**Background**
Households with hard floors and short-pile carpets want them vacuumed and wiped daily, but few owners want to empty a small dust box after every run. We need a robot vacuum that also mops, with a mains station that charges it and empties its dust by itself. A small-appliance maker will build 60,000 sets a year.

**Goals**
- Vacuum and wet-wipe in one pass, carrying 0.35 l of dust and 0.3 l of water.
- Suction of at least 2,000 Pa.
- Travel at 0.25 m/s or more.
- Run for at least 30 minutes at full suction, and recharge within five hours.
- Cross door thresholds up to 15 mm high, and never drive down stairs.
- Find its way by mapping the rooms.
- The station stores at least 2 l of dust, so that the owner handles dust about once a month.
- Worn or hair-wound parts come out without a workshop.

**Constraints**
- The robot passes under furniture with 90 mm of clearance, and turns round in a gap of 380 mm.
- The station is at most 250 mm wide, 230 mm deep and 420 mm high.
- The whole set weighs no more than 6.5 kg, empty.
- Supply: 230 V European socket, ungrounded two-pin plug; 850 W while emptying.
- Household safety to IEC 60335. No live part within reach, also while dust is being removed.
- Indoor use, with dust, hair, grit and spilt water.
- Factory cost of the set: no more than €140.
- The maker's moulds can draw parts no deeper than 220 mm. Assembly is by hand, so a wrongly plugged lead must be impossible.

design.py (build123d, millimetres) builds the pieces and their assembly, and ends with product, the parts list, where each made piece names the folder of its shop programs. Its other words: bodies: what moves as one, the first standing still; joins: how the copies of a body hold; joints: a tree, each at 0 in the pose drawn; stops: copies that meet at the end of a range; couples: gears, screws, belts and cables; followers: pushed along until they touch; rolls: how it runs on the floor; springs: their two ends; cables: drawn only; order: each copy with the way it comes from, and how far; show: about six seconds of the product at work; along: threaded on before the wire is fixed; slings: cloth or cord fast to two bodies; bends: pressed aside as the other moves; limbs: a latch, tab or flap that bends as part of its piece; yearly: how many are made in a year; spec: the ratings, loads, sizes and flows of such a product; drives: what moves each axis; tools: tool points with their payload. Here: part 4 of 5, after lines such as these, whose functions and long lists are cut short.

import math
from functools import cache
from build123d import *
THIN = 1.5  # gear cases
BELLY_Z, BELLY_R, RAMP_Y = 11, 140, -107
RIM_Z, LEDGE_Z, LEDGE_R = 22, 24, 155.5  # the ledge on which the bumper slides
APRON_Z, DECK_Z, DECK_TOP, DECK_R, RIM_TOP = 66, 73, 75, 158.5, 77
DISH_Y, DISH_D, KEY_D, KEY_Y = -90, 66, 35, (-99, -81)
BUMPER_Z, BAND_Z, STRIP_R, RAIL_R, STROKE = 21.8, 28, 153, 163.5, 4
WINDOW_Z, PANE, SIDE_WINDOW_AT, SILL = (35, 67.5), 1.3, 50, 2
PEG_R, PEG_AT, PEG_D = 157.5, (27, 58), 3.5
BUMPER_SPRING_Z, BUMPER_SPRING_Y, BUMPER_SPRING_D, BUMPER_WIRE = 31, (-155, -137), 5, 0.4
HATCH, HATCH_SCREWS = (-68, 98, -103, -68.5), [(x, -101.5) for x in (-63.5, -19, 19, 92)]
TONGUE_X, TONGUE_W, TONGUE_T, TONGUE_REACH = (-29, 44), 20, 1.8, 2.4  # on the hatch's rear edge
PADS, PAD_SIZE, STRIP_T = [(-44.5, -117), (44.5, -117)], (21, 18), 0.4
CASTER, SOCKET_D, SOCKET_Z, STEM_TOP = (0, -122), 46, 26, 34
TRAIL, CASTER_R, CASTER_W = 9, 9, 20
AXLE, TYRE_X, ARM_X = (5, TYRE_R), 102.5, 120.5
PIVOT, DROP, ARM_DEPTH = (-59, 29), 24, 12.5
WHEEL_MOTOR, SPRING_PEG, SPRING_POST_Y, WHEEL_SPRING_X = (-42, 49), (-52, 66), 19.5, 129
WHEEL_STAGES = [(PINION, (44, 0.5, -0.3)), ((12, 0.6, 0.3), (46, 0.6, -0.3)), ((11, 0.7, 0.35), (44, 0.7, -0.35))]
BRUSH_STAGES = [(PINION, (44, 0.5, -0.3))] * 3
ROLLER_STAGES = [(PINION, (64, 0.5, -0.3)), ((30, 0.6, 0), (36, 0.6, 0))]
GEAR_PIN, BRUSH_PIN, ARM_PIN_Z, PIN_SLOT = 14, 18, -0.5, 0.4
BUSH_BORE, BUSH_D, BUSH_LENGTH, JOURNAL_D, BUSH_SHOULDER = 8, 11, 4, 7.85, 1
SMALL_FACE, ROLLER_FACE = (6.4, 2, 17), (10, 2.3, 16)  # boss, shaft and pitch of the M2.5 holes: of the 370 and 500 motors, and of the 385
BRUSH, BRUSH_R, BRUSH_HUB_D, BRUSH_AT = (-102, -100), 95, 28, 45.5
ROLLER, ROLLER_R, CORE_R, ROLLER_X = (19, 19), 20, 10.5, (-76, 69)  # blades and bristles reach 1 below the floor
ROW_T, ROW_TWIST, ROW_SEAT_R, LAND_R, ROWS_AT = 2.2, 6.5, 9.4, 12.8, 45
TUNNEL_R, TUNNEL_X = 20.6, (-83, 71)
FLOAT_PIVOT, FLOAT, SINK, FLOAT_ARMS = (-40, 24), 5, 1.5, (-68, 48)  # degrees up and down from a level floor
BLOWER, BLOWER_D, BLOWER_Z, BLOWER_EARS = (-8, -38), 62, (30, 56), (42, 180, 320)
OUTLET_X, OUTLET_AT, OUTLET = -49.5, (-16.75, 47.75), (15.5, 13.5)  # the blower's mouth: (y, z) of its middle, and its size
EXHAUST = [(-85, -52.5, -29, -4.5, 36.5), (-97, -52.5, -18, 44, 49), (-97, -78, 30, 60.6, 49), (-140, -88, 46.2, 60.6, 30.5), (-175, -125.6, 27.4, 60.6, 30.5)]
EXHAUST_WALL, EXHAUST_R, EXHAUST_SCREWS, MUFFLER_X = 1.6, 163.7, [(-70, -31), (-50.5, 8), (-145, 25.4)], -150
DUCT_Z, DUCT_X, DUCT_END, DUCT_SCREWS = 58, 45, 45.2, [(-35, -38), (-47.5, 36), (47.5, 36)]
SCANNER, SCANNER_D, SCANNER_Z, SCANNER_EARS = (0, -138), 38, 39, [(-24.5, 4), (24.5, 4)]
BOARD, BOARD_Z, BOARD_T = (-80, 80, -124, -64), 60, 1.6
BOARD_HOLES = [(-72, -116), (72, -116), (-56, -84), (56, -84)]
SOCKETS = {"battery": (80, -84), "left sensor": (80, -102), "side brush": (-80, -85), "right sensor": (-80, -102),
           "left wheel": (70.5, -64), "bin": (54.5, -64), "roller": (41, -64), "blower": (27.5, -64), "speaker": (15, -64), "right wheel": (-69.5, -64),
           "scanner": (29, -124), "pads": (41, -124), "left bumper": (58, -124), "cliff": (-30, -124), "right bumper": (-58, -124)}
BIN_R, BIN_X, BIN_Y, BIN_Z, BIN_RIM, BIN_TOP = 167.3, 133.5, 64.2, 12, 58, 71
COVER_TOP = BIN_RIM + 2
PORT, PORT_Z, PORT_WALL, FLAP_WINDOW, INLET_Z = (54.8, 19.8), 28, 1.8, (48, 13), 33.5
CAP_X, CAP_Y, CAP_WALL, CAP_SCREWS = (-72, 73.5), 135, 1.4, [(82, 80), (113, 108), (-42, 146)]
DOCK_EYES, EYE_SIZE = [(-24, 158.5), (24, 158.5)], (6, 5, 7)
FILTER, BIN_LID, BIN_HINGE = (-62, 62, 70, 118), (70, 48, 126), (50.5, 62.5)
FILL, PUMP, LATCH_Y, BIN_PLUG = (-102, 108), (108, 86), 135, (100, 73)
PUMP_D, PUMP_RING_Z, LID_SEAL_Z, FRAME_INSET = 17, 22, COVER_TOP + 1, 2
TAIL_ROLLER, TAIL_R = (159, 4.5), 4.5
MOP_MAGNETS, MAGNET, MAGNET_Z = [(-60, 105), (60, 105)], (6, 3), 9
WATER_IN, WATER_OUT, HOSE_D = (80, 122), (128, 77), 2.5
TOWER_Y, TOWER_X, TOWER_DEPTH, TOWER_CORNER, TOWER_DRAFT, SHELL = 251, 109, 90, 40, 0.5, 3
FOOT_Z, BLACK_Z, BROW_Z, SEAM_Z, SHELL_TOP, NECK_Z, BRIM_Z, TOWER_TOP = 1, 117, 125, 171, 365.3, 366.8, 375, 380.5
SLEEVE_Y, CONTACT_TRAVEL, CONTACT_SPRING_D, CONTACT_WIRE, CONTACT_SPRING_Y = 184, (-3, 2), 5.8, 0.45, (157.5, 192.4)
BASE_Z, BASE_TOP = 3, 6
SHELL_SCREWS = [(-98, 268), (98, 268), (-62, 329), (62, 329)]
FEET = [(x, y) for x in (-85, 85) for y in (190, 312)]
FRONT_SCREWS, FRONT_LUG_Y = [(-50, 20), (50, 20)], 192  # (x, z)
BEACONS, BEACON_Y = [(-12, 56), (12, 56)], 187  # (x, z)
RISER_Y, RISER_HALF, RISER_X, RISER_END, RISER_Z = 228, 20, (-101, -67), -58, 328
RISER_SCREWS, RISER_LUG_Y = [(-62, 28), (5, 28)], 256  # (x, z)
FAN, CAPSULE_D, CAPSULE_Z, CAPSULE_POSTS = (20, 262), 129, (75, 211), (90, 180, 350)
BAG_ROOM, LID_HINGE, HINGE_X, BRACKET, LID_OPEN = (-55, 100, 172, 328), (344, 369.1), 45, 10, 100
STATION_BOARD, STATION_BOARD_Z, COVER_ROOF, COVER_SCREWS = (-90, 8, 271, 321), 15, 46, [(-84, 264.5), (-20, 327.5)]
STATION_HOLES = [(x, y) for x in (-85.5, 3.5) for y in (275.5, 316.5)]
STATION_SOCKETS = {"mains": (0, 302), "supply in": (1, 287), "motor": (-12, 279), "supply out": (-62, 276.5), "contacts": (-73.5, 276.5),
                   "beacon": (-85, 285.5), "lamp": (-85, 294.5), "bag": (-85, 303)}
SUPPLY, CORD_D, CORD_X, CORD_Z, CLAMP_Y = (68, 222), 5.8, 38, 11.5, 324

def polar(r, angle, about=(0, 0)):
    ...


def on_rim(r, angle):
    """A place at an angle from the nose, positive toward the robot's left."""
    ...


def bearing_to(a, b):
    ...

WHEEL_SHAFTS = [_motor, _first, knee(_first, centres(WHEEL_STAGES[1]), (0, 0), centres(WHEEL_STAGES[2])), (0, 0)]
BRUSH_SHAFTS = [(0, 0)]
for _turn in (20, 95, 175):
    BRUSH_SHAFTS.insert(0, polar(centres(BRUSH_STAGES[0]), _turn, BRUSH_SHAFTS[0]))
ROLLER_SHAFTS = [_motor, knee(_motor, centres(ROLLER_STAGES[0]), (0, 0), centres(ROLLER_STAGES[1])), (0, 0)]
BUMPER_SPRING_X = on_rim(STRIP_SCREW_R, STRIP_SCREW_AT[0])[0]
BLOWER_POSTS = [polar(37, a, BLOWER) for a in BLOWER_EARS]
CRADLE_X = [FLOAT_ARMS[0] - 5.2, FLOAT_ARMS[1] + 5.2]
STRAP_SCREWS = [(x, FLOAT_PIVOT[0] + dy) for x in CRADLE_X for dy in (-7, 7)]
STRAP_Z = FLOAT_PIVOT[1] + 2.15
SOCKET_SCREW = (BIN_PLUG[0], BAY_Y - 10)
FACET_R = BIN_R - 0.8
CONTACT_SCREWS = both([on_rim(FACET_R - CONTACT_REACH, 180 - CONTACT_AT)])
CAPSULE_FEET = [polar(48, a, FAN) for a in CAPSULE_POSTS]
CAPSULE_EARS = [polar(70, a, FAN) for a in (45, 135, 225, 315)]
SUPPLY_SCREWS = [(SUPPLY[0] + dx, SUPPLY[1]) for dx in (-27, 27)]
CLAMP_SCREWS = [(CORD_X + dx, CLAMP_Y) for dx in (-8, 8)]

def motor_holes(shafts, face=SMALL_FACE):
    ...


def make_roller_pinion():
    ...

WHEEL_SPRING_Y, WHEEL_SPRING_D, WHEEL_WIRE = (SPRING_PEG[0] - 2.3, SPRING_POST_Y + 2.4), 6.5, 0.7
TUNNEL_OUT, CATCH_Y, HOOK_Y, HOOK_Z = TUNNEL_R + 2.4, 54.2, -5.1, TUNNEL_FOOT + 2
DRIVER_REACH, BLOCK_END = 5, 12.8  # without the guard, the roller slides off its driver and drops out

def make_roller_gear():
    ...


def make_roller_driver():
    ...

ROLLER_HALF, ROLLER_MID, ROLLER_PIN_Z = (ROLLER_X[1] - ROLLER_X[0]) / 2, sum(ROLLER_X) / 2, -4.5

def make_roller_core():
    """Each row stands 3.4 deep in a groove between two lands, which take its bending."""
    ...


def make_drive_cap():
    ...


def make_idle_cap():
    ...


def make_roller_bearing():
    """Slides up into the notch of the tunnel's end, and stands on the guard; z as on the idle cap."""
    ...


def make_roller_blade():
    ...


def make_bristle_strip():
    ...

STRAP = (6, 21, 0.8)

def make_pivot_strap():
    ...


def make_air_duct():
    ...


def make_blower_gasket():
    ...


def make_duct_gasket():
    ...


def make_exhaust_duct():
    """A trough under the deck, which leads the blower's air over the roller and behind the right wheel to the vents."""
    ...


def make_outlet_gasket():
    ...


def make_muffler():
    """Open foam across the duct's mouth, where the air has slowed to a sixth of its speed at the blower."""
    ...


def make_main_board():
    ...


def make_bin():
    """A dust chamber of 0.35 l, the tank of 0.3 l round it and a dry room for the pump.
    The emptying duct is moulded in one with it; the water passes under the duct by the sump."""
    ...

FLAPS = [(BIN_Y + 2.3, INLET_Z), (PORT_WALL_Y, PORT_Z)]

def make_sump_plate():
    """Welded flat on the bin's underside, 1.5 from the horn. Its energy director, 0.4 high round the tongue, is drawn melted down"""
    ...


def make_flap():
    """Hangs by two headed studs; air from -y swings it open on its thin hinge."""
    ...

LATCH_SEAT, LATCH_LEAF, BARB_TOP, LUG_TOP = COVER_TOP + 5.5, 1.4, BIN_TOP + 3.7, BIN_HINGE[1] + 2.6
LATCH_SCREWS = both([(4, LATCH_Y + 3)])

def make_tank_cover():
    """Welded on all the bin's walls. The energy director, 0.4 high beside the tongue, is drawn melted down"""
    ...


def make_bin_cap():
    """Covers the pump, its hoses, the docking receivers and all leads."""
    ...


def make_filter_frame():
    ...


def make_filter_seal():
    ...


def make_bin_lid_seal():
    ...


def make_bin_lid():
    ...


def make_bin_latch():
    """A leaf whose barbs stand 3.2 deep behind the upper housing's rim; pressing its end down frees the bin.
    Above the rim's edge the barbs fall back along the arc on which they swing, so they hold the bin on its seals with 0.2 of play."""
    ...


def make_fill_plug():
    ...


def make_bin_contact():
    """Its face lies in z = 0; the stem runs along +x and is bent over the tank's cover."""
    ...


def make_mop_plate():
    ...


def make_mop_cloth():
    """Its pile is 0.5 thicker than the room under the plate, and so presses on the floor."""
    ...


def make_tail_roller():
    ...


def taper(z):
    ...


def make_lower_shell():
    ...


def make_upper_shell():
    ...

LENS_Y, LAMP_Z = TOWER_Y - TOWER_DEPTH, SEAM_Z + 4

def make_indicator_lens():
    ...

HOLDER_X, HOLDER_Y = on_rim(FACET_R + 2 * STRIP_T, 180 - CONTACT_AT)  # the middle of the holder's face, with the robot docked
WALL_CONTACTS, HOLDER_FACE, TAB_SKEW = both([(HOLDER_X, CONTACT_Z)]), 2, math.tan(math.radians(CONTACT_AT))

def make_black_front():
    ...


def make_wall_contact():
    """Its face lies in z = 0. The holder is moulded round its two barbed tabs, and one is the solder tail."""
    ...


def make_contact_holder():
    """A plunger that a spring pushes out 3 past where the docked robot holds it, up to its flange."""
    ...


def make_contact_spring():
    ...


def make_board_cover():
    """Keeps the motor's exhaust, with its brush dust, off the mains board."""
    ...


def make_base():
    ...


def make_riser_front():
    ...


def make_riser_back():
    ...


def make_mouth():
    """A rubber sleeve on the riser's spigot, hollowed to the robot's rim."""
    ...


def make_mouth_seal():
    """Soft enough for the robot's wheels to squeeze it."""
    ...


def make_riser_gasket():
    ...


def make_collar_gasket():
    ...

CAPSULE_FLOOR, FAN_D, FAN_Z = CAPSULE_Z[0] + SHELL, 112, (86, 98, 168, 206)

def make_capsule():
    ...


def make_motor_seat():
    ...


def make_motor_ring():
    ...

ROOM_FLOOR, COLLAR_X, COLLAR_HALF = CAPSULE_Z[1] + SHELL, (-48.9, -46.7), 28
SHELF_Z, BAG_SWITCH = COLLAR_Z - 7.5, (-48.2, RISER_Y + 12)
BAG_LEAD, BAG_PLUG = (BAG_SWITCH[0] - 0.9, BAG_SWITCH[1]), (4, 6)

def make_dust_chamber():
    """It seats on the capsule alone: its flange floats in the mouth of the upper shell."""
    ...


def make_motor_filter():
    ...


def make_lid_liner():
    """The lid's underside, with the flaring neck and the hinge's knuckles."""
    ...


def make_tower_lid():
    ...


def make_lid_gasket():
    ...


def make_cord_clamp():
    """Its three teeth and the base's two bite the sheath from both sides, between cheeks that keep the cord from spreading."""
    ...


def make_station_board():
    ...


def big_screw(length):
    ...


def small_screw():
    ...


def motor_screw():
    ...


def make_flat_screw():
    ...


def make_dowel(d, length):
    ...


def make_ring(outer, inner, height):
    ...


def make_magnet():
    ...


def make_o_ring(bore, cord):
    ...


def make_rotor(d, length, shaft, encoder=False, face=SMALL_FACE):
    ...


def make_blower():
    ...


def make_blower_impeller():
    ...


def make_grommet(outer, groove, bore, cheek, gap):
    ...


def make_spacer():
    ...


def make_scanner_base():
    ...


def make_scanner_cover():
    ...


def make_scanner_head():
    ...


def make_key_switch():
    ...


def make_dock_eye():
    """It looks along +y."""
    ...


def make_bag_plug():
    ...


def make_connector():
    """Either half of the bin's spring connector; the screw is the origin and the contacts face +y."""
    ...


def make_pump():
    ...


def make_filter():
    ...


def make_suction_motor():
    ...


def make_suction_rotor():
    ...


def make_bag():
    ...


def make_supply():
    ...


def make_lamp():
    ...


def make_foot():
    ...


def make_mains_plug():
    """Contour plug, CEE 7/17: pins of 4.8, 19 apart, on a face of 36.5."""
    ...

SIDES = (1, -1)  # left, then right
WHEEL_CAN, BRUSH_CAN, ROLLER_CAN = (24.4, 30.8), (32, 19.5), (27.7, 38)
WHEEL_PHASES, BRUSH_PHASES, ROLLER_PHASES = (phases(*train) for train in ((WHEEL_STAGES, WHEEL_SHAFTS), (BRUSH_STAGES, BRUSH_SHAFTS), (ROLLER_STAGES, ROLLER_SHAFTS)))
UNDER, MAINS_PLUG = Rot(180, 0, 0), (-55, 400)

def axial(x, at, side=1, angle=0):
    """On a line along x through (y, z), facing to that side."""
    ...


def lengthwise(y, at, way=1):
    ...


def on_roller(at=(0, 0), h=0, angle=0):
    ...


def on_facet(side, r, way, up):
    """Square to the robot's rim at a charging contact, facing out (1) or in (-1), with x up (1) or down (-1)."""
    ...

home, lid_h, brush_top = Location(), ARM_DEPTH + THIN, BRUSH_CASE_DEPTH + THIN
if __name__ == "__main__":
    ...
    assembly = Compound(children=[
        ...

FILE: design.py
        on_roller(ROLLER_SHAFTS[0]) * make_rotor(*ROLLER_CAN, 12, face=ROLLER_FACE),  # Roller rotor-1
        *[on_roller(at, THIN) * motor_screw() for at in motor_holes(ROLLER_SHAFTS, ROLLER_FACE)],  # Motor screw
        on_roller(ROLLER_SHAFTS[0], 7.5, ROLLER_PHASES[0]) * make_roller_pinion(),  # Roller pinion-1
        on_roller(ROLLER_SHAFTS[1]) * make_dowel(2, GEAR_PIN),  # Gear pin-5
        on_roller(ROLLER_SHAFTS[1], 0, ROLLER_PHASES[1]) * make_roller_gear(),  # Roller gear-1
        on_roller(h=BUSH_SHOULDER) * make_ring(BUSH_D, BUSH_BORE, BUSH_LENGTH),  # Bush-2
        on_roller() * make_roller_driver(),  # Roller driver-1
        axial(ROLLER_MID, ROLLER, 1, ROWS_AT) * make_roller_core(),  # Roller core-1
        axial(ROLLER_X[1], ROLLER) * make_drive_cap(),  # Drive cap-1
        axial(ROLLER_X[0], ROLLER, -1) * make_idle_cap(),  # Idle cap-1
        axial(ROLLER_X[0] - ROLLER_PIN_Z, ROLLER, -1) * make_dowel(3, 16),  # Roller pin-1
        axial(ROLLER_X[0], ROLLER, -1, 180) * make_roller_bearing(),  # Roller bearing-1
        *[axial(ROLLER_MID, ROLLER, 1, ROWS_AT + a) * make_roller_blade() for a in (0, 180)],  # Roller blade
        *[axial(ROLLER_MID, ROLLER, 1, ROWS_AT + a) * make_bristle_strip() for a in (90, 270)],  # Bristle strip
        *[Pos(x, FLOAT_PIVOT[0], STRAP_Z) * make_pivot_strap() for x in CRADLE_X],  # Pivot strap
        *[Pos(*at, STRAP_Z + STRAP[2]) * small_screw() for at in STRAP_SCREWS],  # Strap screw
        # air
        Pos(*BLOWER) * make_blower(),  # Blower-1
        Pos(*BLOWER) * make_blower_impeller(),  # Blower impeller-1
        *[Pos(*at, BLOWER_Z[0] + 6) * make_grommet(9.5, 6.5, 4, 2, 2) for at in BLOWER_POSTS],  # Blower grommet
        *[Pos(*at, BLOWER_Z[0] + 6) * make_spacer() for at in BLOWER_POSTS],  # Blower spacer
        *[Pos(*at, BLOWER_Z[0] + 12.2) * big_screw(13) for at in BLOWER_POSTS],  # Blower screw
        home * make_exhaust_duct(),  # Exhaust duct-1
        axial(EXHAUST[0][1] - 0.3, OUTLET_AT) * make_outlet_gasket(),  # Outlet gasket-1
        axial(MUFFLER_X, (sum(EXHAUST[-1][2:4]) / 2, (EXHAUST[-1][4] + EXHAUST_WALL + DECK_Z) / 2)) * make_muffler(),  # Muffler-1
        home * make_air_duct(),  # Air duct-1
        *[Pos(*at, DECK_TOP) * make_flat_screw() for at in DUCT_SCREWS + EXHAUST_SCREWS],  # Duct screw
        Pos(*BLOWER, DUCT_Z - 3) * make_blower_gasket(),  # Blower gasket-1
        lengthwise(DUCT_END, (0, (DUCT_Z + DECK_Z) / 2)) * make_duct_gasket(),  # Duct gasket-1
        # scanner and board
        Pos(*SCANNER, SCANNER_Z) * make_scanner_base(),  # Scanner base-1
        Pos(*SCANNER, SCANNER_Z) * make_scanner_cover(),  # Scanner cover-1
        Pos(*SCANNER, SCANNER_Z) * make_scanner_head(),  # Scanner head-1
        *[Pos(SCANNER[0] + x, SCANNER[1] + y, SCANNER_Z + 2) * small_screw() for x, y in SCANNER_EARS],  # Scanner screw
        Pos(0, 0, BOARD_Z) * make_main_board(),  # Main board-1
        *[Pos(0, y, BOARD_Z + BOARD_T) * make_key_switch() for y in KEY_Y],  # Key switch
        *[Pos(*at, BOARD_Z + BOARD_T) * small_screw() for at in BOARD_HOLES],  # Board screw
        Pos(*SOCKET_SCREW, BOARD_Z) * make_connector(),  # Bin connector-1
        Pos(*SOCKET_SCREW, BOARD_Z + 1.5) * small_screw(),  # Connector screw-1
        # bin, tank and mop
        home * make_bin(),  # Bin-1
        home * make_sump_plate(),  # Sump plate-1
        *[Pos(0, y, z) * make_flap() for y, z in FLAPS],  # Flap
        home * make_tank_cover(),  # Tank cover-1
        home * make_filter_frame(),  # Filter frame-1
        Pos(0, 0, COVER_TOP - 3) * make_filter_seal(),  # Filter seal-1
        Pos(0, 0, COVER_TOP) * make_bin_lid_seal(),  # Bin lid seal-1
        Pos(0, sum(FILTER[2:]) / 2, COVER_TOP - 7.6) * make_filter(),  # Filter-1
        home * make_bin_lid(),  # Bin lid-1
        *[axial(side * (BIN_LID[0] - 4), BIN_HINGE, side) * make_dowel(2, 8) for side in SIDES],  # Bin lid pin
        home * make_bin_latch(),  # Bin latch-1
        *[Pos(*at, LATCH_SEAT + LATCH_LEAF) * small_screw() for at in LATCH_SCREWS],  # Latch screw
        *[Pos(*at, COVER_TOP) * make_dock_eye() for at in DOCK_EYES],  # Docking receiver
        home * make_bin_cap(),  # Bin cap-1
        *[Pos(*at, BIN_TOP) * make_flat_screw() for at in CAP_SCREWS],  # Cap screw
        Pos(*FILL, COVER_TOP) * Rot(0, 0, bearing_to((0, 0), FILL) + 90) * make_fill_plug(),  # Fill plug-1
        Pos(*PUMP, BIN_Z + 2) * make_pump(),  # Pump-1
        Pos(*PUMP, PUMP_RING_Z) * make_o_ring(PUMP_D, 2),  # Pump ring-1
        Pos(*WATER_IN, BIN_RIM - 1) * make_grommet(7.5, 5, HOSE_D, 1, 2),  # Hose grommet-1
        Pos(*BIN_PLUG, COVER_TOP) * Rot(0, 0, 180) * make_connector(),  # Bin connector-2
        Pos(*BIN_PLUG, COVER_TOP + 1.5) * small_screw(),  # Connector screw-2
        *[on_facet(side, FACET_R + STRIP_T, -1, 1) * make_bin_contact() for side in (-1, 1)],  # Bin contact
        *[Pos(*at, COVER_TOP + STRIP_T) * small_screw() for at in CONTACT_SCREWS],  # Contact screw
        home * make_mop_plate(),  # Mop plate-1
        *[Pos(*at, z) * make_magnet() for z in (MAGNET_Z, MAGNET_Z - MAGNET[1]) for at in MOP_MAGNETS],  # Magnet
        home * make_mop_cloth(),  # Mop cloth-1
        axial(0, TAIL_ROLLER) * make_tail_roller(),  # Tail roller-1
        axial(-7, TAIL_ROLLER) * make_dowel(2, 14),  # Tail axle-1
        # station
        home * make_base(),  # Base-1
        *[Pos(*at, BASE_Z) * make_foot() for at in FEET],  # Foot
        home * make_black_front(),  # Black front-1
        *[lengthwise(FRONT_LUG_Y + 2.5, at) * big_screw(9.5) for at in FRONT_SCREWS],  # Front screw
        *[on_facet(side, FACET_R + STRIP_T, 1, side) * make_wall_contact() for side in (-1, 1)],  # Wall contact
        *[Pos(x, HOLDER_Y, z) * Rot(0, 180 * (x < 0), 0) * make_contact_holder() for x, z in WALL_CONTACTS],  # Contact holder
        *[lengthwise(CONTACT_SPRING_Y[0], at) * make_contact_spring() for at in WALL_CONTACTS],  # Contact spring
        *[lengthwise(BEACON_Y, at, -1) * make_lamp() for at in BEACONS],  # Beacon
        home * make_mouth(),  # Mouth-1
        home * make_mouth_seal(),  # Mouth seal-1
        home * make_riser_front(),  # Riser front-1
        home * make_riser_back(),  # Riser back-1
        *[lengthwise(RISER_LUG_Y + 2.4, at) * big_screw(9.5) for at in RISER_SCREWS],  # Riser screw
        axial(RISER_END, (RISER_Y, RISER_Z)) * make_riser_gasket(),  # Riser gasket-1
        Pos(0, 0, STATION_BOARD_Z) * make_station_board(),  # Station board-1
        Pos(*SUPPLY, STATION_BOARD_Z) * make_supply(),  # Supply-1
        *[Pos(*at, STATION_BOARD_Z + BOARD_T) * big_screw(9.5) for at in STATION_HOLES + SUPPLY_SCREWS + COVER_SCREWS],  # Station screw
        home * make_board_cover(),  # Board cover-1
        Pos(CORD_X, CLAMP_Y, CORD_Z + CORD_D / 2) * make_cord_clamp(),  # Cord clamp-1
        *[Pos(*at, CORD_Z + CORD_D / 2 + 2) * big_screw(9.5) for at in CLAMP_SCREWS],  # Clamp screw

        lengthwise(TOWER_Y + TOWER_DEPTH + taper(CORD_Z) - SHELL - 1.05, (CORD_X, CORD_Z)) * make_grommet(11, 9, CORD_D, 1, SHELL + 0.1),  # Cord grommet-1
        Pos(*MAINS_PLUG) * Rot(0, 0, 50) * make_mains_plug(),  # Mains plug-1
        home * make_capsule(),  # Capsule-1
        *[Pos(*at, CAPSULE_FLOOR) * big_screw(9.5) for at in CAPSULE_FEET],  # Capsule screw
        Pos(*FAN) * make_motor_seat(),  # Motor seat-1
        Pos(*FAN, CAPSULE_FLOOR + 4) * make_ring(120.3, 108, 82),  # Sound lining-1
        Pos(*FAN) * make_suction_motor(),  # Suction motor-1
        Pos(*FAN) * make_suction_rotor(),  # Suction rotor-1
        Pos(*FAN) * make_motor_ring(),  # Motor ring-1
        home * make_lower_shell(),  # Lower shell-1
        *[Pos(*at, BASE_Z) * UNDER * big_screw(9.5) for at in SHELL_SCREWS],  # Shell screw
        home * make_upper_shell(),  # Upper shell-1
        home * make_indicator_lens(),  # Indicator lens-1
        lengthwise(LENS_Y + 9.4, (0, LAMP_Z), -1) * make_lamp(),  # Lamp-1
        home * make_dust_chamber(),  # Dust chamber-1
        Pos(*BAG_LEAD, SHELF_Z) * make_bag_plug(),  # Bag plug-1
        *[Pos(*at, ROOM_FLOOR) * big_screw(9.5) for at in CAPSULE_EARS],  # Chamber screw
        axial(BAG_ROOM[0] + SHELL + 0.4, (RISER_Y, RISER_Z)) * make_collar_gasket(),  # Collar gasket-1
        Pos(*FAN, ROOM_FLOOR) * make_motor_filter(),  # Motor filter-1
        home * make_bag(),  # Bag-1
        home * make_lid_liner(),  # Lid liner-1
        home * make_tower_lid(),  # Tower lid-1
        Pos(0, 0, NECK_Z - 1.5) * make_lid_gasket(),  # Lid gasket-1
        *[axial(side * (HINGE_X - 12), LID_HINGE, side) * make_dowel(2.5, 24) for side in SIDES],  # Hinge pin
    ])


# ================================================================ product
def made(name, material, finish, **more):
    return {name: {"folder": name.lower().replace(" ", "_"), "material": material, "finish": finish, **more}}


def bought(what, *names, **more):
    return {name: {"bought": what, **more} for name in names}


def knurled_pin(d, length, where, *names):
    return bought(f"stainless pin {d} x {length}, knurled {where}", *names, material="stainless steel 304", finish="stainless steel", grams=round(0.0062 * d * d * length, 1))


def copies(name, *numbers):
    return [f"{name}-{k}" for k in numbers]


def span(name, last, first=1):
    return copies(name, *range(first, last + 1))


def one(*names):
    return [f"{name}-1" for name in names]


def put(what, way=None, travel=90, **more):
    return {"put": [what] if isinstance(what, str) else what, **({"from": way, "travel": travel} if way else {}), **more}


def group(name, *steps):
    return {"group": name, "steps": list(steps)}


def hinge(name, on, moves, at, axis, **more):
    return {"name": name, "type": "hinge", "on": on, "moves": moves, "at": list(at), "axis": axis, **more}


def train(joints, stages, pinions, wheels):
    """Each shaft follows the slower one after it."""
    return [{"follows": fast, "drive": slow, "ratio": -wheel[0] / pinion[0], "between": [a, b]} for fast, slow, (pinion, wheel), a, b in zip(joints, joints[1:], stages, pinions, wheels)]


UP, DOWN, LEFT, RIGHT, FRONT, BACK = [0, 0, 1], [0, 0, -1], [1, 0, 0], [-1, 0, 0], [0, -1, 0], [0, 1, 0]
WHITE, BLACK, GREY, DARK, SMOKE = "#f4f4f4 plastic", "#161616 plastic", "#d3d8dc plastic", "#08080a plastic", "#4a5058 plastic"
IVORY, POM, BOARD_GREEN = "#ece6d2 plastic", "acetal (POM)", "green"
MOTOR_THREADS, ROLLER_THREADS = ([{"male": False, "d": 2.5, "pitch": 0.45, "from": [x, 0, 0], "to": [x, 0, -3.4]} for x in (-pitch / 2, pitch / 2)] for *_, pitch in (SMALL_FACE, ROLLER_FACE))
HANDS = list(zip(("left", "right"), SIDES, (1, 2)))
CONTACTS = list(zip(("right contact", "left contact"), (1, 2), WALL_CONTACTS))

pieces = {
    **made("Chassis", "ABS", WHITE), **made("Upper housing", "ABS", WHITE), **made("Top plate", "ABS", WHITE),
    **made("Key dish", "ABS", WHITE), **made("Keypad", "silicone", WHITE), **made("Battery hatch", "ABS", WHITE),
    **made("Battery pad", "foam", "black foam"), **made("Charging pad", "brass C260", "nickel"),
    **made("Bumper", "PC-ABS", WHITE), **made("Bumper strip", "ABS", GREY), **made("Bumper spring", "stainless steel 304", "stainless steel"),
    **made("Left window", "PC", DARK), **made("Right window", "PC", DARK), **made("Laser window", "PC", DARK),
    **made("Caster fork", POM, WHITE), **made("Caster roller", "PA6", BLACK), **made("Caster stem", "cold-heading steel C10C", "zinc steel"),
    **made("Left arm", "ABS", BLACK), **made("Right arm", "ABS", BLACK), **made("Left arm cover", POM, BLACK), **made("Right arm cover", POM, BLACK),
    **made("Motor pinion", POM, WHITE), **made("First gear", "PA6", IVORY), **made("Second gear", POM, WHITE), **made("Wheel gear", "PA6", IVORY),
    **made("Wheel hub", "ABS", BLACK), **made("Tyre", "TPU", "black rubber"), **made("Left hood", "ABS", BLACK), **made("Right hood", "ABS", BLACK),
    **made("Wheel spring", "spring steel", "steel"),
    **made("Brush case", "ABS", BLACK), **made("Brush cover", "PA6", BLACK), **made("Brush gear", "PA6", IVORY), **made("Brush spindle", POM, WHITE),
    **made("Felt seal", "felt", "grey felt"), **made("Side brush", "PA6", BLACK),
    **made("Roller housing", "ABS", BLACK), **made("Throat boot", "rubber EPDM", "black rubber"), **made("Roller guard", "ABS", "#262626 plastic"), **made("Guard lip", "rubber EPDM", "black rubber"),
    **made("Roller case", "ABS", BLACK), **made("Roller cover", "PA6", BLACK), **made("Roller pinion", POM, WHITE), **made("Roller gear", "PA6", IVORY), **made("Roller driver", POM, WHITE),
    **made("Roller core", "ABS", "#14284f plastic"), **made("Drive cap", "ABS", BLACK), **made("Idle cap", "ABS", BLACK), **made("Roller bearing", POM, BLACK),
    **made("Roller blade", "rubber NBR", "#1d3f8a plastic"), **made("Pivot strap", "galvanised steel DX51D", "zinc steel"),
    **made("Muffler", "foam", "grey foam"), **made("Air duct", "ABS", BLACK), **made("Blower gasket", "foam", "black foam"), **made("Duct gasket", "foam", "black foam"),
    **made("Exhaust duct", "ABS", BLACK), **made("Outlet gasket", "foam", "black foam"), **made("Main board", "FR4", BOARD_GREEN),
    **made("Bin", "ABS", SMOKE), **made("Sump plate", "ABS", SMOKE), **made("Bin cap", "ABS", SMOKE), **made("Flap", "silicone", GREY), **made("Tank cover", "ABS", SMOKE),
    **made("Filter frame", "ABS", BLACK), **made("Bin lid", "ABS", SMOKE), **made("Bin latch", POM, GREY), **made("Fill plug", "silicone", "#1478a0 plastic"),
    **made("Filter seal", "foam", "black foam"), **made("Bin lid seal", "foam", "black foam"), **made("Mouth seal", "foam", "black foam"), **made("Collar gasket", "foam", "black foam"),
    **made("Bin contact", "brass C260", "nickel"), **made("Mop plate", "ABS", "#0f6f96 plastic"), **made("Mop cloth", "fabric", "#cfcfcf fabric"), **made("Tail roller", POM, BLACK),
    **made("Base", "ABS V0", BLACK), **made("Black front", "PC V0", DARK), **made("Wall contact", "brass C260", "nickel"),
    **made("Contact holder", "ABS V0", BLACK), **made("Contact spring", "stainless steel 304", "stainless steel"), **made("Board cover", "ABS V0", BLACK),
    **made("Mouth", "rubber EPDM", "black rubber"), **made("Riser front", "ABS", GREY), **made("Riser back", "ABS", GREY), **made("Riser gasket", "foam", "black foam"),
    **made("Station board", "FR4", BOARD_GREEN), **made("Cord clamp", "PA6 V0", IVORY), **made("Capsule", "PC-ABS V0", BLACK),
    **made("Motor seat", "rubber EPDM", "black rubber"), **made("Motor ring", "rubber EPDM", "black rubber"),
    **made("Lower shell", "ABS V0", WHITE), **made("Upper shell", "ABS V0", WHITE), **made("Indicator lens", "PC", DARK), **made("Dust chamber", "ABS V0", WHITE),
    **made("Motor filter", "foam", "black foam"), **made("Lid liner", "ABS", WHITE), **made("Tower lid", "ABS", WHITE), **made("Lid gasket", "foam", "grey foam"),
    **bought("TAPPING 2.9x9.5", "Housing screw", "Hub screw", "Front screw", "Riser screw", "Capsule screw", "Shell screw", "Chamber screw", "Clamp screw", "Station screw"),
    **bought("TAPPING 2.9x13", "Blower screw", "Hood screw"),
    **bought("TAPPING 2.2x6.5", "Brush case screw", "Strap screw", "Scanner screw", "Board screw", "Connector screw", "Latch screw", "Contact screw"),
    **bought("countersunk thread-forming screw ST2.2 x 6.5", "Hatch screw", "Strip screw", "Arm screw", "Brush cover screw", "Roller cover screw", "Duct screw", "Cap screw",
             material="steel", finish="zinc steel", grams=0.2, threads=[{"male": True, "d": 2.2, "pitch": -0.8, "from": [0, 0, -1], "to": [0, 0, -6.5]}]),
    **bought("ISO7045 M2.5x4", "Motor screw"),  # with a thread-locking patch
    **bought("ORING 3.2x0.8", "Stem ring"), **bought("ORING 17x2", "Pump ring"), **bought("MAGNET 6x3", "Magnet"), **bought("FOOT 10x3", "Foot"),
    **bought("ISO2338 2x14", "Gear pin"), **bought("ISO2338 2x18", "Brush pin"),  # shut in at both ends
    **bought("stainless pin 2 x 14", "Tail axle", material="stainless steel 304", finish="stainless steel", grams=0.3), **knurled_pin(2, 8, "at one end", "Bin lid pin"), **knurled_pin(3, 26, "at one end", "Caster axle"),
    **knurled_pin(3, 16, "at one end", "Roller pin"), **knurled_pin(4, 24, "in the middle", "Pivot pin"), **knurled_pin(2.5, 24, "in the middle", "Hinge pin"),
    **bought("BEARING 6800", "Bearing outer ring", "Bearing inner ring"),
    **bought("sintered bronze bush 8 x 11 x 4, oil-filled, knurled outside", "Bush", material="sintered bronze", finish="bronze", grams=1.2),
    **bought("flanged steel spacer 3.1 x 4 x 6.2", "Blower spacer", material="steel", finish="zinc steel", grams=0.4),
    **bought(what := "DC motor 370, 12 V 3 W 4800 rpm, with knurled shaft and Hall encoder", "Wheel motor", finish="zinc steel", grams=36, threads=MOTOR_THREADS), **bought(what, "Wheel rotor", finish="steel", grams=19),
    **bought(what := "DC motor 500, 12 V 1.2 W 7400 rpm, with knurled shaft", "Brush motor", finish="zinc steel", grams=30, threads=MOTOR_THREADS), **bought(what, "Brush rotor", finish="steel", grams=15),
    **bought(what := "DC motor 385, 14.4 V 10 W 8300 rpm, with knurled shaft", "Roller motor", finish="zinc steel", grams=52, threads=ROLLER_THREADS), **bought(what, "Roller rotor", finish="steel", grams=28),
    **bought(what := "brushless blower motor 14.4 V 30 W 2300 Pa, with driver and speed signal", "Blower", finish=BLACK, grams=85), **bought(what, "Blower impeller", finish=WHITE, grams=25),
    **bought(what := "laser scanner 5 V 1 W with brushless motor", "Scanner base", finish=BLACK, grams=26), **bought(what, "Scanner cover", finish="clear", grams=4), **bought(what, "Scanner head", finish=BLACK, grams=14),
    **bought(what := "vacuum motor 230 V 850 W, double insulated, with thermal cut-out", "Suction motor", finish="zinc steel", grams=790), **bought(what, "Suction rotor", finish="aluminium", grams=380),
    **bought(what := "lever microswitch 12.8 x 5.8, 30 V 2 A, trips after a third of its lever's travel", "Switch", finish=BLACK, grams=0.7), **bought(what, "Switch leaf", "Long leaf", "Pressed leaf", material="stainless spring steel 301", finish="steel", grams=0.1, flexible=True),
    **bought("lithium-ion pack 14.4 V 2.6 Ah, four 18650 cells, with protection board and thermistor", "Battery", finish="#1f6fd0 plastic", grams=200),
    **bought("wire-to-wire socket, 3 poles, 10 A", "Battery socket", finish=WHITE, grams=1.2), **bought("keyed plug, 3 poles, 10 A", "Battery plug", finish=WHITE, grams=0.8),
    **bought("infrared cliff sensor 3.3 V, snap-in", "Cliff sensor", material="PC", finish="#9a9da0 plastic", grams=3),
    **bought("infrared cliff, wall and beacon sensor 3.3 V, snap-in", "Side sensor", material="PC", finish="#9a9da0 plastic", grams=6),
    **bought("infrared receiver 38 kHz 3.3 V, potted, with leads", "Docking receiver", finish=DARK, grams=0.6), **bought("keyed plug, 2 poles, 30 V 2 A", "Bag plug", finish=WHITE, grams=0.2),
    **bought("speaker 28 mm 8 ohm 1 W", "Speaker", finish=BLACK, grams=7), **bought("tact switch 6 x 6 x 5", "Key switch", finish=BLACK, grams=0.3),
    **bought("spring connector, 7 poles, 24 V 2 A", "Bin connector", finish=BLACK, grams=2), **bought("diaphragm pump 5 V 0.5 W with check valve", "Pump", finish=BLACK, grams=18),
    **bought("pleated filter E11, 117 x 41 x 9", "Filter", finish="white", material="card", grams=12),
    **bought("nylon bristle tuft, set 4 lower at its tip than it lies", "Tuft", material="nylon bristles", finish=BLACK, grams=0.7),
    **bought("nylon bristle strip", "Bristle strip", material="nylon bristles", finish=BLACK, grams=2.5),
    **bought("rubber grommet 4 x 6.5", "Blower grommet", material="rubber", finish="black rubber", grams=0.3),
    **bought("EPDM grommet 2.5 x 5", "Hose grommet", material="rubber EPDM", finish="black rubber", grams=0.2),
    **bought("rubber grommet 6 x 9, supplied on the cord", "Cord grommet", material="rubber", finish="black rubber", grams=0.4),
    **bought("encapsulated power supply 230 V to 24 V 24 W, class II, fused", "Supply", finish=BLACK, grams=70),
    **bought("moulded contour plug CEE 7/17, 250 V 16 A, with 1.5 m of cord H05VV-F 2 x 0.75", "Mains plug", finish=BLACK, grams=85), **bought("LED lamp 3 mm, white, with leads", "Lamp", finish="clear", grams=0.2),
    **bought("infrared LED 3 mm, 940 nm, with leads", "Beacon", finish="clear", grams=0.2),
    **bought("acoustic foam sleeve 120 x 6", "Sound lining", material="foam", finish="grey foam", grams=12),
    **bought("nonwoven dust bag 2.5 l with self-closing collar", "Bag", material="fabric", finish="white fabric", grams=30),
}

bodies = {
    "robot": one("Chassis"),
    "bumper": one("Bumper", "Bumper strip", "Left window", "Right window", "Laser window") + span("Strip screw", 8),
    "caster": one("Caster fork", "Caster stem", "Stem ring", "Caster axle"),
    "caster roller": one("Caster roller"),
    "side brush": one("Brush spindle", "Side brush") + span("Tuft", 3) + ["Hub screw-3"],
    "brush gear 1": ["Brush gear-1"], "brush gear 2": ["Brush gear-2"], "brush rotor": ["Brush rotor-1", "Motor pinion-3"],
    "roller unit": one("Roller housing", "Throat boot", "Roller guard", "Guard lip", "Roller case", "Roller cover", "Roller motor", "Roller bearing") + span("Roller cover screw", 3) + span("Motor screw", 8, 7) + ["Gear pin-5", "Bush-2"],
    "roller": one("Roller driver", "Roller core", "Drive cap", "Idle cap", "Roller pin") + span("Roller blade", 2) + span("Bristle strip", 2),
    "roller gear": one("Roller gear"), "roller rotor": ["Roller rotor-1", "Roller pinion-1"],
    "blower": one("Blower impeller"), "laser head": one("Scanner head"),
    "bin": one("Bin", "Sump plate", "Bin cap", "Tank cover", "Filter frame", "Filter", "Filter seal", "Bin lid seal", "Bin latch", "Fill plug", "Pump", "Pump ring", "Hose grommet", "Mop plate", "Mop cloth", "Tail axle")
    + ["Bin connector-2", "Connector screw-2"] + span("Magnet", 4) + span("Cap screw", 3) + [copy for name in ("Flap", "Docking receiver", "Bin lid pin", "Latch screw", "Bin contact", "Contact screw") for copy in span(name, 2)],
    "bin lid": one("Bin lid"), "tail roller": one("Tail roller"),
    "station": one("Base", "Black front", "Mouth", "Mouth seal", "Collar gasket", "Riser front", "Riser back", "Riser gasket", "Station board", "Supply", "Cord clamp", "Cord grommet", "Mains plug", "Capsule", "Motor seat", "Sound lining",
                   "Suction motor", "Motor ring", "Lower shell", "Upper shell", "Indicator lens", "Lamp", "Dust chamber", "Motor filter", "Pressed leaf", "Bag plug", "Board cover") + ["Switch-5"]
    + [copy for name, count in (("Foot", 4), ("Beacon", 2), ("Front screw", 2), ("Contact spring", 2), ("Riser screw", 2), ("Station screw", 8), ("Clamp screw", 2), ("Capsule screw", 3), ("Shell screw", 4), ("Chamber screw", 4), ("Hinge pin", 2)) for copy in span(name, count)],
    **{name: [f"Contact holder-{k}", f"Wall contact-{k}"] for name, k, _ in CONTACTS},
    "bag": one("Bag"), "station lid": one("Lid liner", "Tower lid", "Lid gasket"), "station fan": one("Suction rotor"),
}

# Plastics are welded ultrasonically. Glue is tape under plates, pads and foams, hot melt on switches, sockets and lamps, cyanoacrylate on rubber and bristles, solvent cement between the station's shells, and epoxy on magnets and bearings.
joins = [
    *[[a + "-1", b + "-1", how] for a, b, how in (
        ("Top plate", "Upper housing", "glue"), ("Key dish", "Upper housing", "glue"), ("Keypad", "Upper housing", "press"), ("Speaker", "Chassis", "glue"), ("Cliff sensor", "Chassis", "snap"),
        ("Battery socket", "Chassis", "glue"), ("Battery plug", "Battery socket", "press"),  # the plug has a friction lock
        ("Left window", "Bumper", "weld"), ("Right window", "Bumper", "weld"), ("Laser window", "Bumper", "weld"),
        ("Caster stem", "Caster fork", "press"), ("Caster axle", "Caster fork", "press"), ("Felt seal", "Brush case", "glue"),
        ("Stem ring", "Caster stem", "press"),  # it seals nothing: it springs out above the chassis and keeps the stem in
        ("Roller case", "Roller housing", "weld"), ("Roller guard", "Roller housing", "snap"), ("Guard lip", "Roller guard", "glue"),
        ("Throat boot", "Roller housing", "snap"), ("Throat boot", "Chassis", "glue"), ("Drive cap", "Roller core", "weld"), ("Idle cap", "Roller core", "weld"),
        ("Muffler", "Exhaust duct", "glue"), ("Outlet gasket", "Exhaust duct", "glue"), ("Blower gasket", "Air duct", "glue"), ("Duct gasket", "Air duct", "glue"),
        ("Sump plate", "Bin", "weld"), ("Tank cover", "Bin", "weld"), ("Fill plug", "Tank cover", "press"), ("Hose grommet", "Tank cover", "press"), ("Bin lid seal", "Tank cover", "glue"),
        ("Filter", "Filter frame", "glue"), ("Filter seal", "Filter frame", "glue"),
        ("Filter frame", "Tank cover", "rests"),  # its seal grips in the opening too, and the lid keeps it down
        ("Pump ring", "Bin", "press"), ("Pump", "Pump ring", "press"), ("Tail axle", "Bin", "snap"),
        ("Mop cloth", "Mop plate", "glue"),  # the cloth lies on self-adhesive hook tape, and peels off for washing
        ("Riser front", "Riser back", "weld"), ("Riser gasket", "Riser front", "glue"), ("Mouth", "Riser front", "press"), ("Mouth seal", "Mouth", "glue"), ("Sound lining", "Capsule", "glue"),
        ("Upper shell", "Lower shell", "glue"), ("Bag plug", "Dust chamber", "press"), ("Indicator lens", "Upper shell", "glue"), ("Lamp", "Indicator lens", "glue"), ("Tower lid", "Lid liner", "weld"), ("Lid gasket", "Lid liner", "glue"),
        ("Collar gasket", "Dust chamber", "glue"), ("Motor filter", "Dust chamber", "rests"), ("Cord grommet", "Lower shell", "press"))],
    *[[copy, host + "-1", how] for name, count, host, how in (
        ("Tuft", 3, "Side brush", "glue"), ("Roller blade", 2, "Roller core", "glue"), ("Bristle strip", 2, "Roller core", "glue"),  # each in its socket or groove
        ("Battery pad", 2, "Battery hatch", "glue"), ("Charging pad", 2, "Chassis", "glue"), ("Side sensor", 2, "Chassis", "snap"), ("Switch", 4, "Chassis", "glue"),
        ("Brush pin", 2, "Brush case", "press"), ("Key switch", 2, "Main board", "solder"), ("Bin lid pin", 2, "Tank cover", "press"), ("Magnet", 2, "Bin", "glue"),
        ("Foot", 4, "Base", "glue"), ("Docking receiver", 2, "Tank cover", "glue"), ("Beacon", 2, "Black front", "glue"), ("Hinge pin", 2, "Dust chamber", "press")) for copy in span(name, count)],
    *[join for k in (1, 2) for join in ([f"Contact holder-{k}", f"Wall contact-{k}", "overmould"], [f"Magnet-{k + 2}", "Mop plate-1", "glue"], [f"Magnet-{k + 2}", f"Magnet-{k}", "magnet"])],
    ["Flap-1", "Bin-1", "snap"], ["Flap-2", "Bin-1", "snap"], ["Gear pin-5", "Roller case-1", "press"], ["Switch-5", "Dust chamber-1", "glue"],
    ["Bush-1", "Brush case-1", "press"], ["Bush-2", "Roller case-1", "press"], ["Roller pin-1", "Idle cap-1", "press"], ["Motor pinion-3", "Brush rotor-1", "press"], ["Roller pinion-1", "Roller rotor-1", "press"],
]

brush_shaft = lambda k: (BRUSH[0] + BRUSH_SHAFTS[k][0], BRUSH[1] + BRUSH_SHAFTS[k][1], LEDGE_Z + 8)
roller_shaft = lambda k: (TUNNEL_X[1] + 7, ROLLER[0] + ROLLER_SHAFTS[k][0], ROLLER[1] + ROLLER_SHAFTS[k][1])
OUT_OF_DOCK, BIN_PULL, BAG_PULL, LATCH_PRESS = 300, 140, 160, 10
BIN_FREE = {"dock": OUT_OF_DOCK, "bin latch": LATCH_PRESS}
joints = [
    {"name": "bumper", "type": "slide", "on": "robot", "moves": "bumper", "at": [0, -PEG_R, RIM_Z], "axis": BACK, "range": [0, STROKE]},
    hinge("caster", "robot", "caster", (*CASTER, SOCKET_Z + 4), UP),
    hinge("caster roller", "caster", "caster roller", (0, CASTER[1] - TRAIL, CASTER_R), LEFT),
    *[hinge(name, "robot", name, brush_shaft(k), UP) for k, name in enumerate(("brush rotor", "brush gear 1", "brush gear 2", "side brush"))],
    hinge("roller float", "robot", "roller unit", (0, *FLOAT_PIVOT), LEFT, range=[-SINK, FLOAT], lifted=True, holds_by="load"),
    *[hinge(name, "roller unit", name, roller_shaft(k), LEFT) for k, name in enumerate(("roller rotor", "roller gear", "roller"))],
    hinge("blower", "robot", "blower", (*BLOWER, BLOWER_Z[0] + 8), UP),
    hinge("laser head", "robot", "laser head", (*SCANNER, SCANNER_Z + 8), UP),
    {"name": "dock", "type": "slide", "on": "robot", "moves": "station", "at": [0, BIN_R, PORT_Z], "axis": BACK, "range": [0, OUT_OF_DOCK], "comes_out": True, "lifts_off": True},
    {"name": "bin", "type": "slide", "on": "robot", "moves": "bin", "at": [0, 80, BIN_RIM], "axis": BACK, "range": [0, BIN_PULL], "comes_out": True, "after": BIN_FREE, "holds_by": ["Bin latch-1", "Upper housing-1"]},
    hinge("bin lid", "bin", "bin lid", (0, *BIN_HINGE), LEFT, range=[0, 90], after={**BIN_FREE, "bin": BIN_PULL}, holds_by="hand"),
    hinge("tail roller", "bin", "tail roller", (0, *TAIL_ROLLER), LEFT),
    hinge("station lid", "station", "station lid", (0, *LID_HINGE), RIGHT, range=[0, LID_OPEN], holds_by="hand"),
    {"name": "bag", "type": "slide", "on": "station", "moves": "bag", "at": [COLLAR_X[0], RISER_Y, RISER_Z], "axis": UP, "range": [0, BAG_PULL], "comes_out": True, "lifts_off": True, "after": {"station lid": LID_OPEN}},
    *[{"name": name, "type": "slide", "on": "station", "moves": name, "at": [x, SLEEVE_Y - 6, z], "axis": BACK, "range": list(CONTACT_TRAVEL)} for name, _, (x, z) in CONTACTS],
    hinge("station fan", "station", "station fan", (*FAN, FAN_Z[2]), UP),
]
couples = (train(("brush rotor", "brush gear 1", "brush gear 2", "side brush"), BRUSH_STAGES, ("Motor pinion-3", "Brush gear-1", "Brush gear-2"), ("Brush gear-1", "Brush gear-2", "Brush spindle-1"))
           + train(("roller rotor", "roller gear", "roller"), ROLLER_STAGES, ("Roller pinion-1", "Roller gear-1"), ("Roller gear-1", "Roller driver-1")))
stops = [
    *[{"joint": "bumper", "at": at, "between": ["Bumper strip-1", "Chassis-1"]} for at in (0, STROKE)],
    {"joint": "roller float", "at": -SINK, "between": ["Roller housing-1", "Chassis-1"]}, {"joint": "roller float", "at": FLOAT, "between": ["Roller housing-1", "Air duct-1"]},
    *[{"joint": name, "at": at, "between": [f"Contact holder-{k}", stop]} for name, k, _ in CONTACTS for at, stop in zip(CONTACT_TRAVEL, one("Black front", "Base"))],
    {"joint": "station lid", "at": LID_OPEN, "between": ["Lid liner-1", "Dust chamber-1"]},
]
drives = [
    {"joint": "side brush", "by": ["Brush motor-1", "Brush rotor-1"], "rated": 0.05, "peak": 0.2, "speed": 900},
    {"joint": "roller", "by": ["Roller motor-1", "Roller rotor-1"], "rated": 0.055, "peak": 0.14, "speed": 7800},
    {"joint": "blower", "by": ["Blower-1", "Blower impeller-1"], "rated": 0.012, "peak": 0.02, "speed": 102000},
    {"joint": "laser head", "by": ["Scanner base-1", "Scanner head-1"], "rated": 0.001, "peak": 0.003, "speed": 2160},
    {"joint": "station fan", "by": ["Suction motor-1", "Suction rotor-1"], "rated": 0.15, "peak": 0.4, "speed": 192000},
]
springs = [{"copy": f"Bumper spring-{k}", "from": ["bumper", [side * BUMPER_SPRING_X, BUMPER_SPRING_Y[0], BUMPER_SPRING_Z]], "to": ["robot", [side * BUMPER_SPRING_X, BUMPER_SPRING_Y[1], BUMPER_SPRING_Z]]} for _, side, k in HANDS]
springs += [{"copy": f"Contact spring-{k}", "from": [name, [x, CONTACT_SPRING_Y[0], z]], "to": ["station", [x, CONTACT_SPRING_Y[1], z]]} for name, k, (x, z) in CONTACTS]
wheel_steps = []
for hand, side, k in HANDS:
    arm, cover, hood = one(*(f"{hand.title()} {name}" for name in ("arm", "arm cover", "hood")))
    pinion, first, second, output, motor, rotor, hub, tyre, outer, inner, pin = (f"{name}-{k}" for name in ("Motor pinion", "First gear", "Second gear", "Wheel gear", "Wheel motor", "Wheel rotor", "Wheel hub", "Tyre", "Bearing outer ring", "Bearing inner ring", "Pivot pin"))
    pins, motor_screws, cover_screws = span("Gear pin", 2 * k, 2 * k - 1), span("Motor screw", 2 * k, 2 * k - 1), span("Arm screw", 3 * k, 3 * k - 2)
    shafts, link = [f"{hand} {name}" for name in ("rotor", "first gear", "second gear", "wheel")], f"{hand} arm"
    bodies |= {link: [arm, cover, motor, outer, pin, *pins, *motor_screws, *cover_screws], **dict(zip(shafts, ([rotor, pinion], [first], [second], [output, inner, hub, tyre, f"Hub screw-{k}"])))}
    joins += [[pinion, rotor, "press"], [outer, arm, "glue"], [inner, output, "press"], [tyre, hub, "overmould"], *[[p, arm, "press"] for p in (pin, *pins)]]
    joints += [hinge(link, "robot", link, (side * (ARM_X + 7), *PIVOT), RIGHT, range=[0, DROP], lifted=True)]
    joints += [hinge(name, link, name, (side * (ARM_X + 5), AXLE[0] + y, AXLE[1] + z), LEFT) for name, (y, z) in zip(shafts, WHEEL_SHAFTS)]
    couples += train(shafts, WHEEL_STAGES, (pinion, first, second), (first, second, output))
    stops += [{"joint": link, "at": 0, "between": [arm, hood]}, {"joint": link, "at": DROP, "between": [arm, "Chassis-1"]}]
    drives += [{"joint": shafts[3], "by": [motor, rotor], "rated": 0.24, "peak": 0.8, "speed": 510}]
    springs += [{"copy": f"Wheel spring-{k}", "from": [link, [side * WHEEL_SPRING_X, WHEEL_SPRING_Y[0], SPRING_PEG[1]]], "to": ["robot", [side * WHEEL_SPRING_X, WHEEL_SPRING_Y[1], SPRING_PEG[1]]]}]
    out, back = [side, 0, 0], [-side, 0, 0]
    wheel_steps += [
        group(f"{hand} wheel", put(hub), put(tyre, out, 30)),
        group(f"{hand} drive", put(arm), put([outer, inner], out, 30), put([motor, rotor], back, 30), put(motor_screws, out, 30), put([*pins, pin], out, 40), put(pinion, out, 30),
              put(output, out, 40), put(first, out, 30), put(second, out, 30), put(cover, out, 30), put(cover_screws, out, 20), put(f"@{hand} wheel", back, 40), put(f"Hub screw-{k}", back, 40)),
        put(f"@{hand} drive", UP), put(hood, UP), put(span("Hood screw", 3 * k, 3 * k - 2), UP), put(f"Wheel spring-{k}", path=[[side * 4.65, 0, 0], [0, 0, 40]])]

outward = lambda angle: [*on_rim(1, angle), 0]
from_row = lambda angle: [0, *polar(1, ROWS_AT + angle + 90)]
order = [
    put("Chassis-1"), put(span("Charging pad", 2), DOWN, 20), put(["Cliff sensor-1", *span("Side sensor", 2)], UP), put(one("Speaker", "Battery socket"), UP),
    *[put([switch, leaf], UP) for switch, leaf in zip(span("Switch", 4), span("Long leaf", 2) + span("Switch leaf", 2))],
    group("caster", put("Caster fork-1"), put("Caster stem-1", DOWN, 40), put("Caster roller-1", DOWN, 30), put("Caster axle-1", LEFT, 45), put("Stem ring-1", UP, 10)),
    put("@caster", DOWN, 45),
    group("roller", put("Roller core-1"), *[put(row, from_row(90 * k), 30) for k, row in enumerate(("Roller blade-1", "Bristle strip-1", "Roller blade-2", "Bristle strip-2"))],
          put("Drive cap-1", LEFT, 20), put("Idle cap-1", RIGHT, 20), put("Roller pin-1", RIGHT, 20), put("Roller bearing-1", RIGHT, 20)),
    group("roller drive", put("Roller case-1"), put(["Roller motor-1", "Roller rotor-1"], RIGHT, 30), put(span("Motor screw", 8, 7), LEFT, 30), put(["Gear pin-5", "Bush-2"], LEFT, 30), put("Roller pinion-1", LEFT, 30),
          put("Roller driver-1", LEFT, 30), put("Roller gear-1", LEFT, 30), put("Roller cover-1", LEFT, 30), put(span("Roller cover screw", 3), LEFT, 20)),
    group("roller unit", put("Roller housing-1"), put("@roller drive", LEFT, 60), put("Throat boot-1", BACK, 20)),
    put("@roller unit", UP), put(span("Pivot strap", 2), UP), put(span("Strap screw", 4), UP),
    group("brush motor", put("Brush cover-1"), put(["Brush motor-1", "Brush rotor-1"], UP, 30), put(span("Motor screw", 6, 5), DOWN, 30), put("Motor pinion-3", DOWN, 30)),
    group("brush drive", put("Brush case-1"), put([*span("Brush pin", 2), "Bush-1"], UP, 30), put("Brush spindle-1", UP, 40), put("Brush gear-2", UP, 30), put("Brush gear-1", UP, 30), put("@brush motor", UP, 30), put(span("Brush cover screw", 3), UP, 40)),
    put("@brush drive", UP), put(span("Brush case screw", 2), UP), put("Felt seal-1", DOWN, 30),
    *wheel_steps,
    group("blower", put(["Blower-1", "Blower impeller-1"]), put(span("Blower grommet", 3), UP, 30), put(span("Blower spacer", 3), UP, 30)),
    put("@blower", UP), put(span("Blower screw", 3), UP),
    put(one("Scanner base", "Scanner cover", "Scanner head"), UP), put(span("Scanner screw", 2), UP),
    group("board", put("Main board-1"), put(span("Key switch", 2), UP, 10)), put("@board", UP), put(span("Board screw", 4), UP), put("Bin connector-1", UP), put("Connector screw-1", UP),
    group("bumper", put("Bumper-1"), put("Laser window-1", FRONT, 20), put("Left window-1", outward(SIDE_WINDOW_AT), 40), put("Right window-1", outward(-SIDE_WINDOW_AT), 40)),
    put(span("Bumper spring", 2), UP), put("@bumper", path=[[0, -STROKE, 0], [0, 0, 90]]), put("Bumper strip-1", DOWN, 40), put(span("Strip screw", 8), DOWN, 30),
    group("exhaust", put("Exhaust duct-1"), put("Outlet gasket-1", LEFT, 20), put("Muffler-1", UP, 50)),
    group("top", put("Upper housing-1"), put("Air duct-1", DOWN, 60), put("@exhaust", DOWN, 60), put(span("Duct screw", 6), UP, 20), put("Blower gasket-1", DOWN, 60), put("Duct gasket-1", path=[[0, 2, 0], [0, 0, -60]])),
    put("@top", UP), put(span("Housing screw", 6), DOWN, 60), put("Keypad-1", UP, 20), put("Key dish-1", UP, 20), put("Top plate-1", UP, 20),
    put("@roller", path=[[0.2 - DRIVER_REACH, 0, 0], [0, 0, -50]]), group("guard", put("Roller guard-1"), put("Guard lip-1", DOWN, 10)),
    put("@guard", turn={"at": [0, HOOK_Y - 0.2, HOOK_Z - 1], "axis": RIGHT, "angle": 8}, path=[[0, -1.45, 0], [0, 0, -40]]),
    put(one("Battery", "Battery plug"), DOWN, 60), group("hatch", put("Battery hatch-1"), put(span("Battery pad", 2), UP, 10)),
    put("@hatch", turn={"at": [0, HATCH[3], BELLY_Z + 1.5], "axis": LEFT, "angle": 7}, path=[[0, -TONGUE_REACH - 0.2, 0], [0, 0, -30]]), put(span("Hatch screw", 4), DOWN, 30),
    group("side brush", put("Side brush-1"), *[put(f"Tuft-{k + 1}", [*polar(1, BRUSH_AT + 120 * k), 0], 15) for k in range(3)]), put("@side brush", DOWN, 30), put("Hub screw-3", DOWN, 30),
    group("filter", put("Filter frame-1"), put("Filter-1", UP, 20), put("Filter seal-1", DOWN, 20)),
    group("mop", put("Mop plate-1"), put(span("Magnet", 4, 3), UP, 20), put("Mop cloth-1", DOWN, 10)),
    group("tail roller", put("Tail roller-1"), put("Tail axle-1", LEFT, 20)),
    group("bin", put("Bin-1"), put("Flap-1", path=[[0, 5, 0], [0, 0, 50]]), put("Flap-2", BACK, 45), put("Sump plate-1", DOWN, 20), put("Pump ring-1", UP, 60), put(span("Magnet", 2), DOWN, 20), put("@tail roller", DOWN, 20),
          put("Tank cover-1", UP, 30), put("Pump-1", UP, 60), put(one("Hose grommet", "Bin lid seal"), UP, 30), put(["Bin connector-2", "Fill plug-1", *span("Bin contact", 2)], UP, 30), put(["Connector screw-2", *span("Contact screw", 2)], UP, 30),
          put(span("Docking receiver", 2), UP, 30), put("Bin cap-1", UP, 30), put(span("Cap screw", 3), UP, 30), put("Bin latch-1", UP, 30), put(span("Latch screw", 2), UP, 30),
          put("@filter", UP, 30), put("Bin lid-1", UP, 30), put("Bin lid pin-1", LEFT, 80), put("Bin lid pin-2", RIGHT, 80), put("@mop", DOWN, 20)),
    put("@bin", BACK, BIN_PULL),
    *[group(name, put(f"Wall contact-{k}"), put(f"Contact holder-{k}", BACK, 20), put(f"Contact spring-{k}", BACK, 40)) for name, k, _ in CONTACTS],
    group("front", put("Black front-1"), put(span("Beacon", 2), BACK, 20), *[put(f"@{name}", BACK, 80) for name, *_ in CONTACTS]),
    group("riser", put("Riser front-1"), put("Riser back-1", BACK, 30), put("Riser gasket-1", LEFT, 120)),
    group("upper shell", put("Upper shell-1"), put("Indicator lens-1", DOWN, 20)),
    # The leads of lamp and bag switch are plugged into the board while the station is open, and are long enough to hang over the shell's rim.
    # The switch's lead is plugged under its shelf before the chamber is lowered.
    group("chamber", put("Dust chamber-1"), put(["Switch-5", "Pressed leaf-1"], UP, 100), put("Collar gasket-1", UP, 100), put("Bag plug-1", DOWN, 90)),
    group("lid", put("Lid liner-1"), put("Tower lid-1", UP, 20), put("Lid gasket-1", DOWN, 10)),
    group("station", put("Base-1"), put(span("Foot", 4), DOWN, 10), put("@front", FRONT, 80), put(span("Front screw", 2), path=[[0, 14, 0], [0, 0, 130]]),
          put("@riser", UP, 130), put(span("Riser screw", 2), path=[[0, 14, 0], [0, 0, 350]]), put("Mouth-1", FRONT, 50), put("Mouth seal-1", FRONT, 20),
          put(one("Station board", "Supply"), UP, 350), put(span("Station screw", 6), UP, 350), put(one("Mains plug", "Cord grommet"), UP, 20), put("Cord clamp-1", UP, 350), put(span("Clamp screw", 2), UP, 350),
          put("Capsule-1", UP, 300), put(span("Capsule screw", 3), UP, 300), put(one("Motor seat", "Sound lining"), UP, 300), put(one("Suction motor", "Suction rotor"), UP, 300), put("Motor ring-1", UP, 200),
          put("Board cover-1", path=[[0, 0, 24], [-130, 0, 0]]), put(span("Station screw", 8, 7), UP, 350),
          put("Lower shell-1", UP, 380), put(span("Shell screw", 4), DOWN, 20), put("@upper shell", UP, 200), put("Lamp-1", path=[[0, 8, 0], [0, 0, 200]]), put("@chamber", UP, 180), put(span("Chamber screw", 4), UP, 180),
          put("Motor filter-1", UP, 180), put("Bag-1", UP, 180), put("@lid", UP, 20), put("Hinge pin-1", LEFT, 90), put("Hinge pin-2", RIGHT, 90)),
    put("@station", BACK, 100),
]

# Rails of the robot
#   14.4 V, 4.3 A (7 A peak): battery, by a 10 A plug, an 8 A fuse and a main MOSFET; feeds the wheel bridges, the brush and roller switches and the blower
#     a push-button controller works that MOSFET: the start key or the dock turns it on, and the key held down, or a low pack, turns all rails off
#   24 V, 1 A: station contacts or charging pads, to a charger chip that needs no processor; it revives a flat pack, gives 16.8 V, 0.74 A, and reads the thermistor
#   5 V, 1.5 A: step-down converter, for the scanner, the pump and the speaker's amplifier
#   3.3 V, 0.5 A: regulator, for the motion processor, the mapping and Wi-Fi module, gyroscope, encoders and sensors
# Loads and inputs, each on the cable to the socket of its name; no plug fits a socket of another voltage or use
#   wheel motors, 0.35 A: one DRV8870 bridge each, which limits it to 1 A; the encoder and the drop switch share its plug
#   roller motor, 1 A, 2.5 A peak, on a 3 A plug, and side brush motor, 0.15 A, 0.6 A peak: low-side MOSFETs with freewheel diodes, each with a shunt that shows a jam
#   blower, 2.1 A, 3.5 A peak, on a 5 A plug: its own driver, with a PWM input and a speed signal
#   pump, 0.1 A: high-side MOSFET, through the bin's connector, which also carries the charge and the two docking receivers, and tells that the bin is in
#   scanner: serial line to the mapping module; cliff, wall and beacon sensors, bumper switches and keys: inputs of the processor
#   there is no stop button: a key, a dropped wheel or a stall makes the processor shut off every driver, and the start key held down cuts them without it
# Rails of the station
#   230 V, 3.7 A: cord, fuse, varistor, 16 A relay, inrush limiter, suction motor with snubber; the relay closes only while the bag presses its switch
#   24 V, 1 A: encapsulated supply, for the relay and the contacts; 5 V from it for the controller, beacon and lamp


def lead(d, finish, *points):
    """Each point is a body, a place and a heading."""
    return {"d": d, "finish": finish, "through": [[body, [round(v, 1) for v in at], list(way)] for body, at, way in points]}


def pair(d, *points, ends=None, red=1):
    """A red and a black lead side by side; ends: the two terminals from which they start; red: on the left (1) or right (-1) of their way."""
    leads = []
    for k, (side, finish) in enumerate(((red, RED), (-red, WIRE))):
        beside = lambda at, way: (*polar(side * 0.55 * d, bearing_to((0, 0), way) + 90, at), at[2])
        leads.append(lead(d, finish, *[(body, ends[k] if ends and n == 0 else beside(at, way), way) for n, (body, at, way) in enumerate(points)]))
    return leads


def socket(name, shift=0, depth=1):
    x, y = SOCKETS[name]
    way = [-math.copysign(1, x), 0, 0] if abs(x) == BOARD[1] else [0, 1 if y == BOARD[2] else -1, 0]
    return "robot", (x + shift * abs(way[1]) + depth * way[0], y + shift * abs(way[0]) + depth * way[1], BOARD_Z + BOARD_T + 2.4), way


def station_socket(name, shift=0, way=DOWN):
    x, y = STATION_SOCKETS[name]
    along_x = y == STATION_SOCKETS["contacts"][1]
    return "station", (x + shift * along_x, y + shift * (not along_x), STATION_BOARD_Z + BOARD_T + 5), way


def terminals(place, can):
    return [tuple((place * Pos(side * (can[0] / 2 - 2.5), 0, -can[1] - 2.5)).position) for side in (1, -1)]


def on(body, *points):
    return [(body, at, way) for at, way in points]


def bin_plug(dx, dz):
    return "bin", (BIN_PLUG[0] + dx, BIN_PLUG[1] - 4, COVER_TOP + dz), FRONT


def under_latch(dy):
    return [((x, LATCH_Y + dy, COVER_TOP + 1.2), LEFT) for x in (-16, 16)]
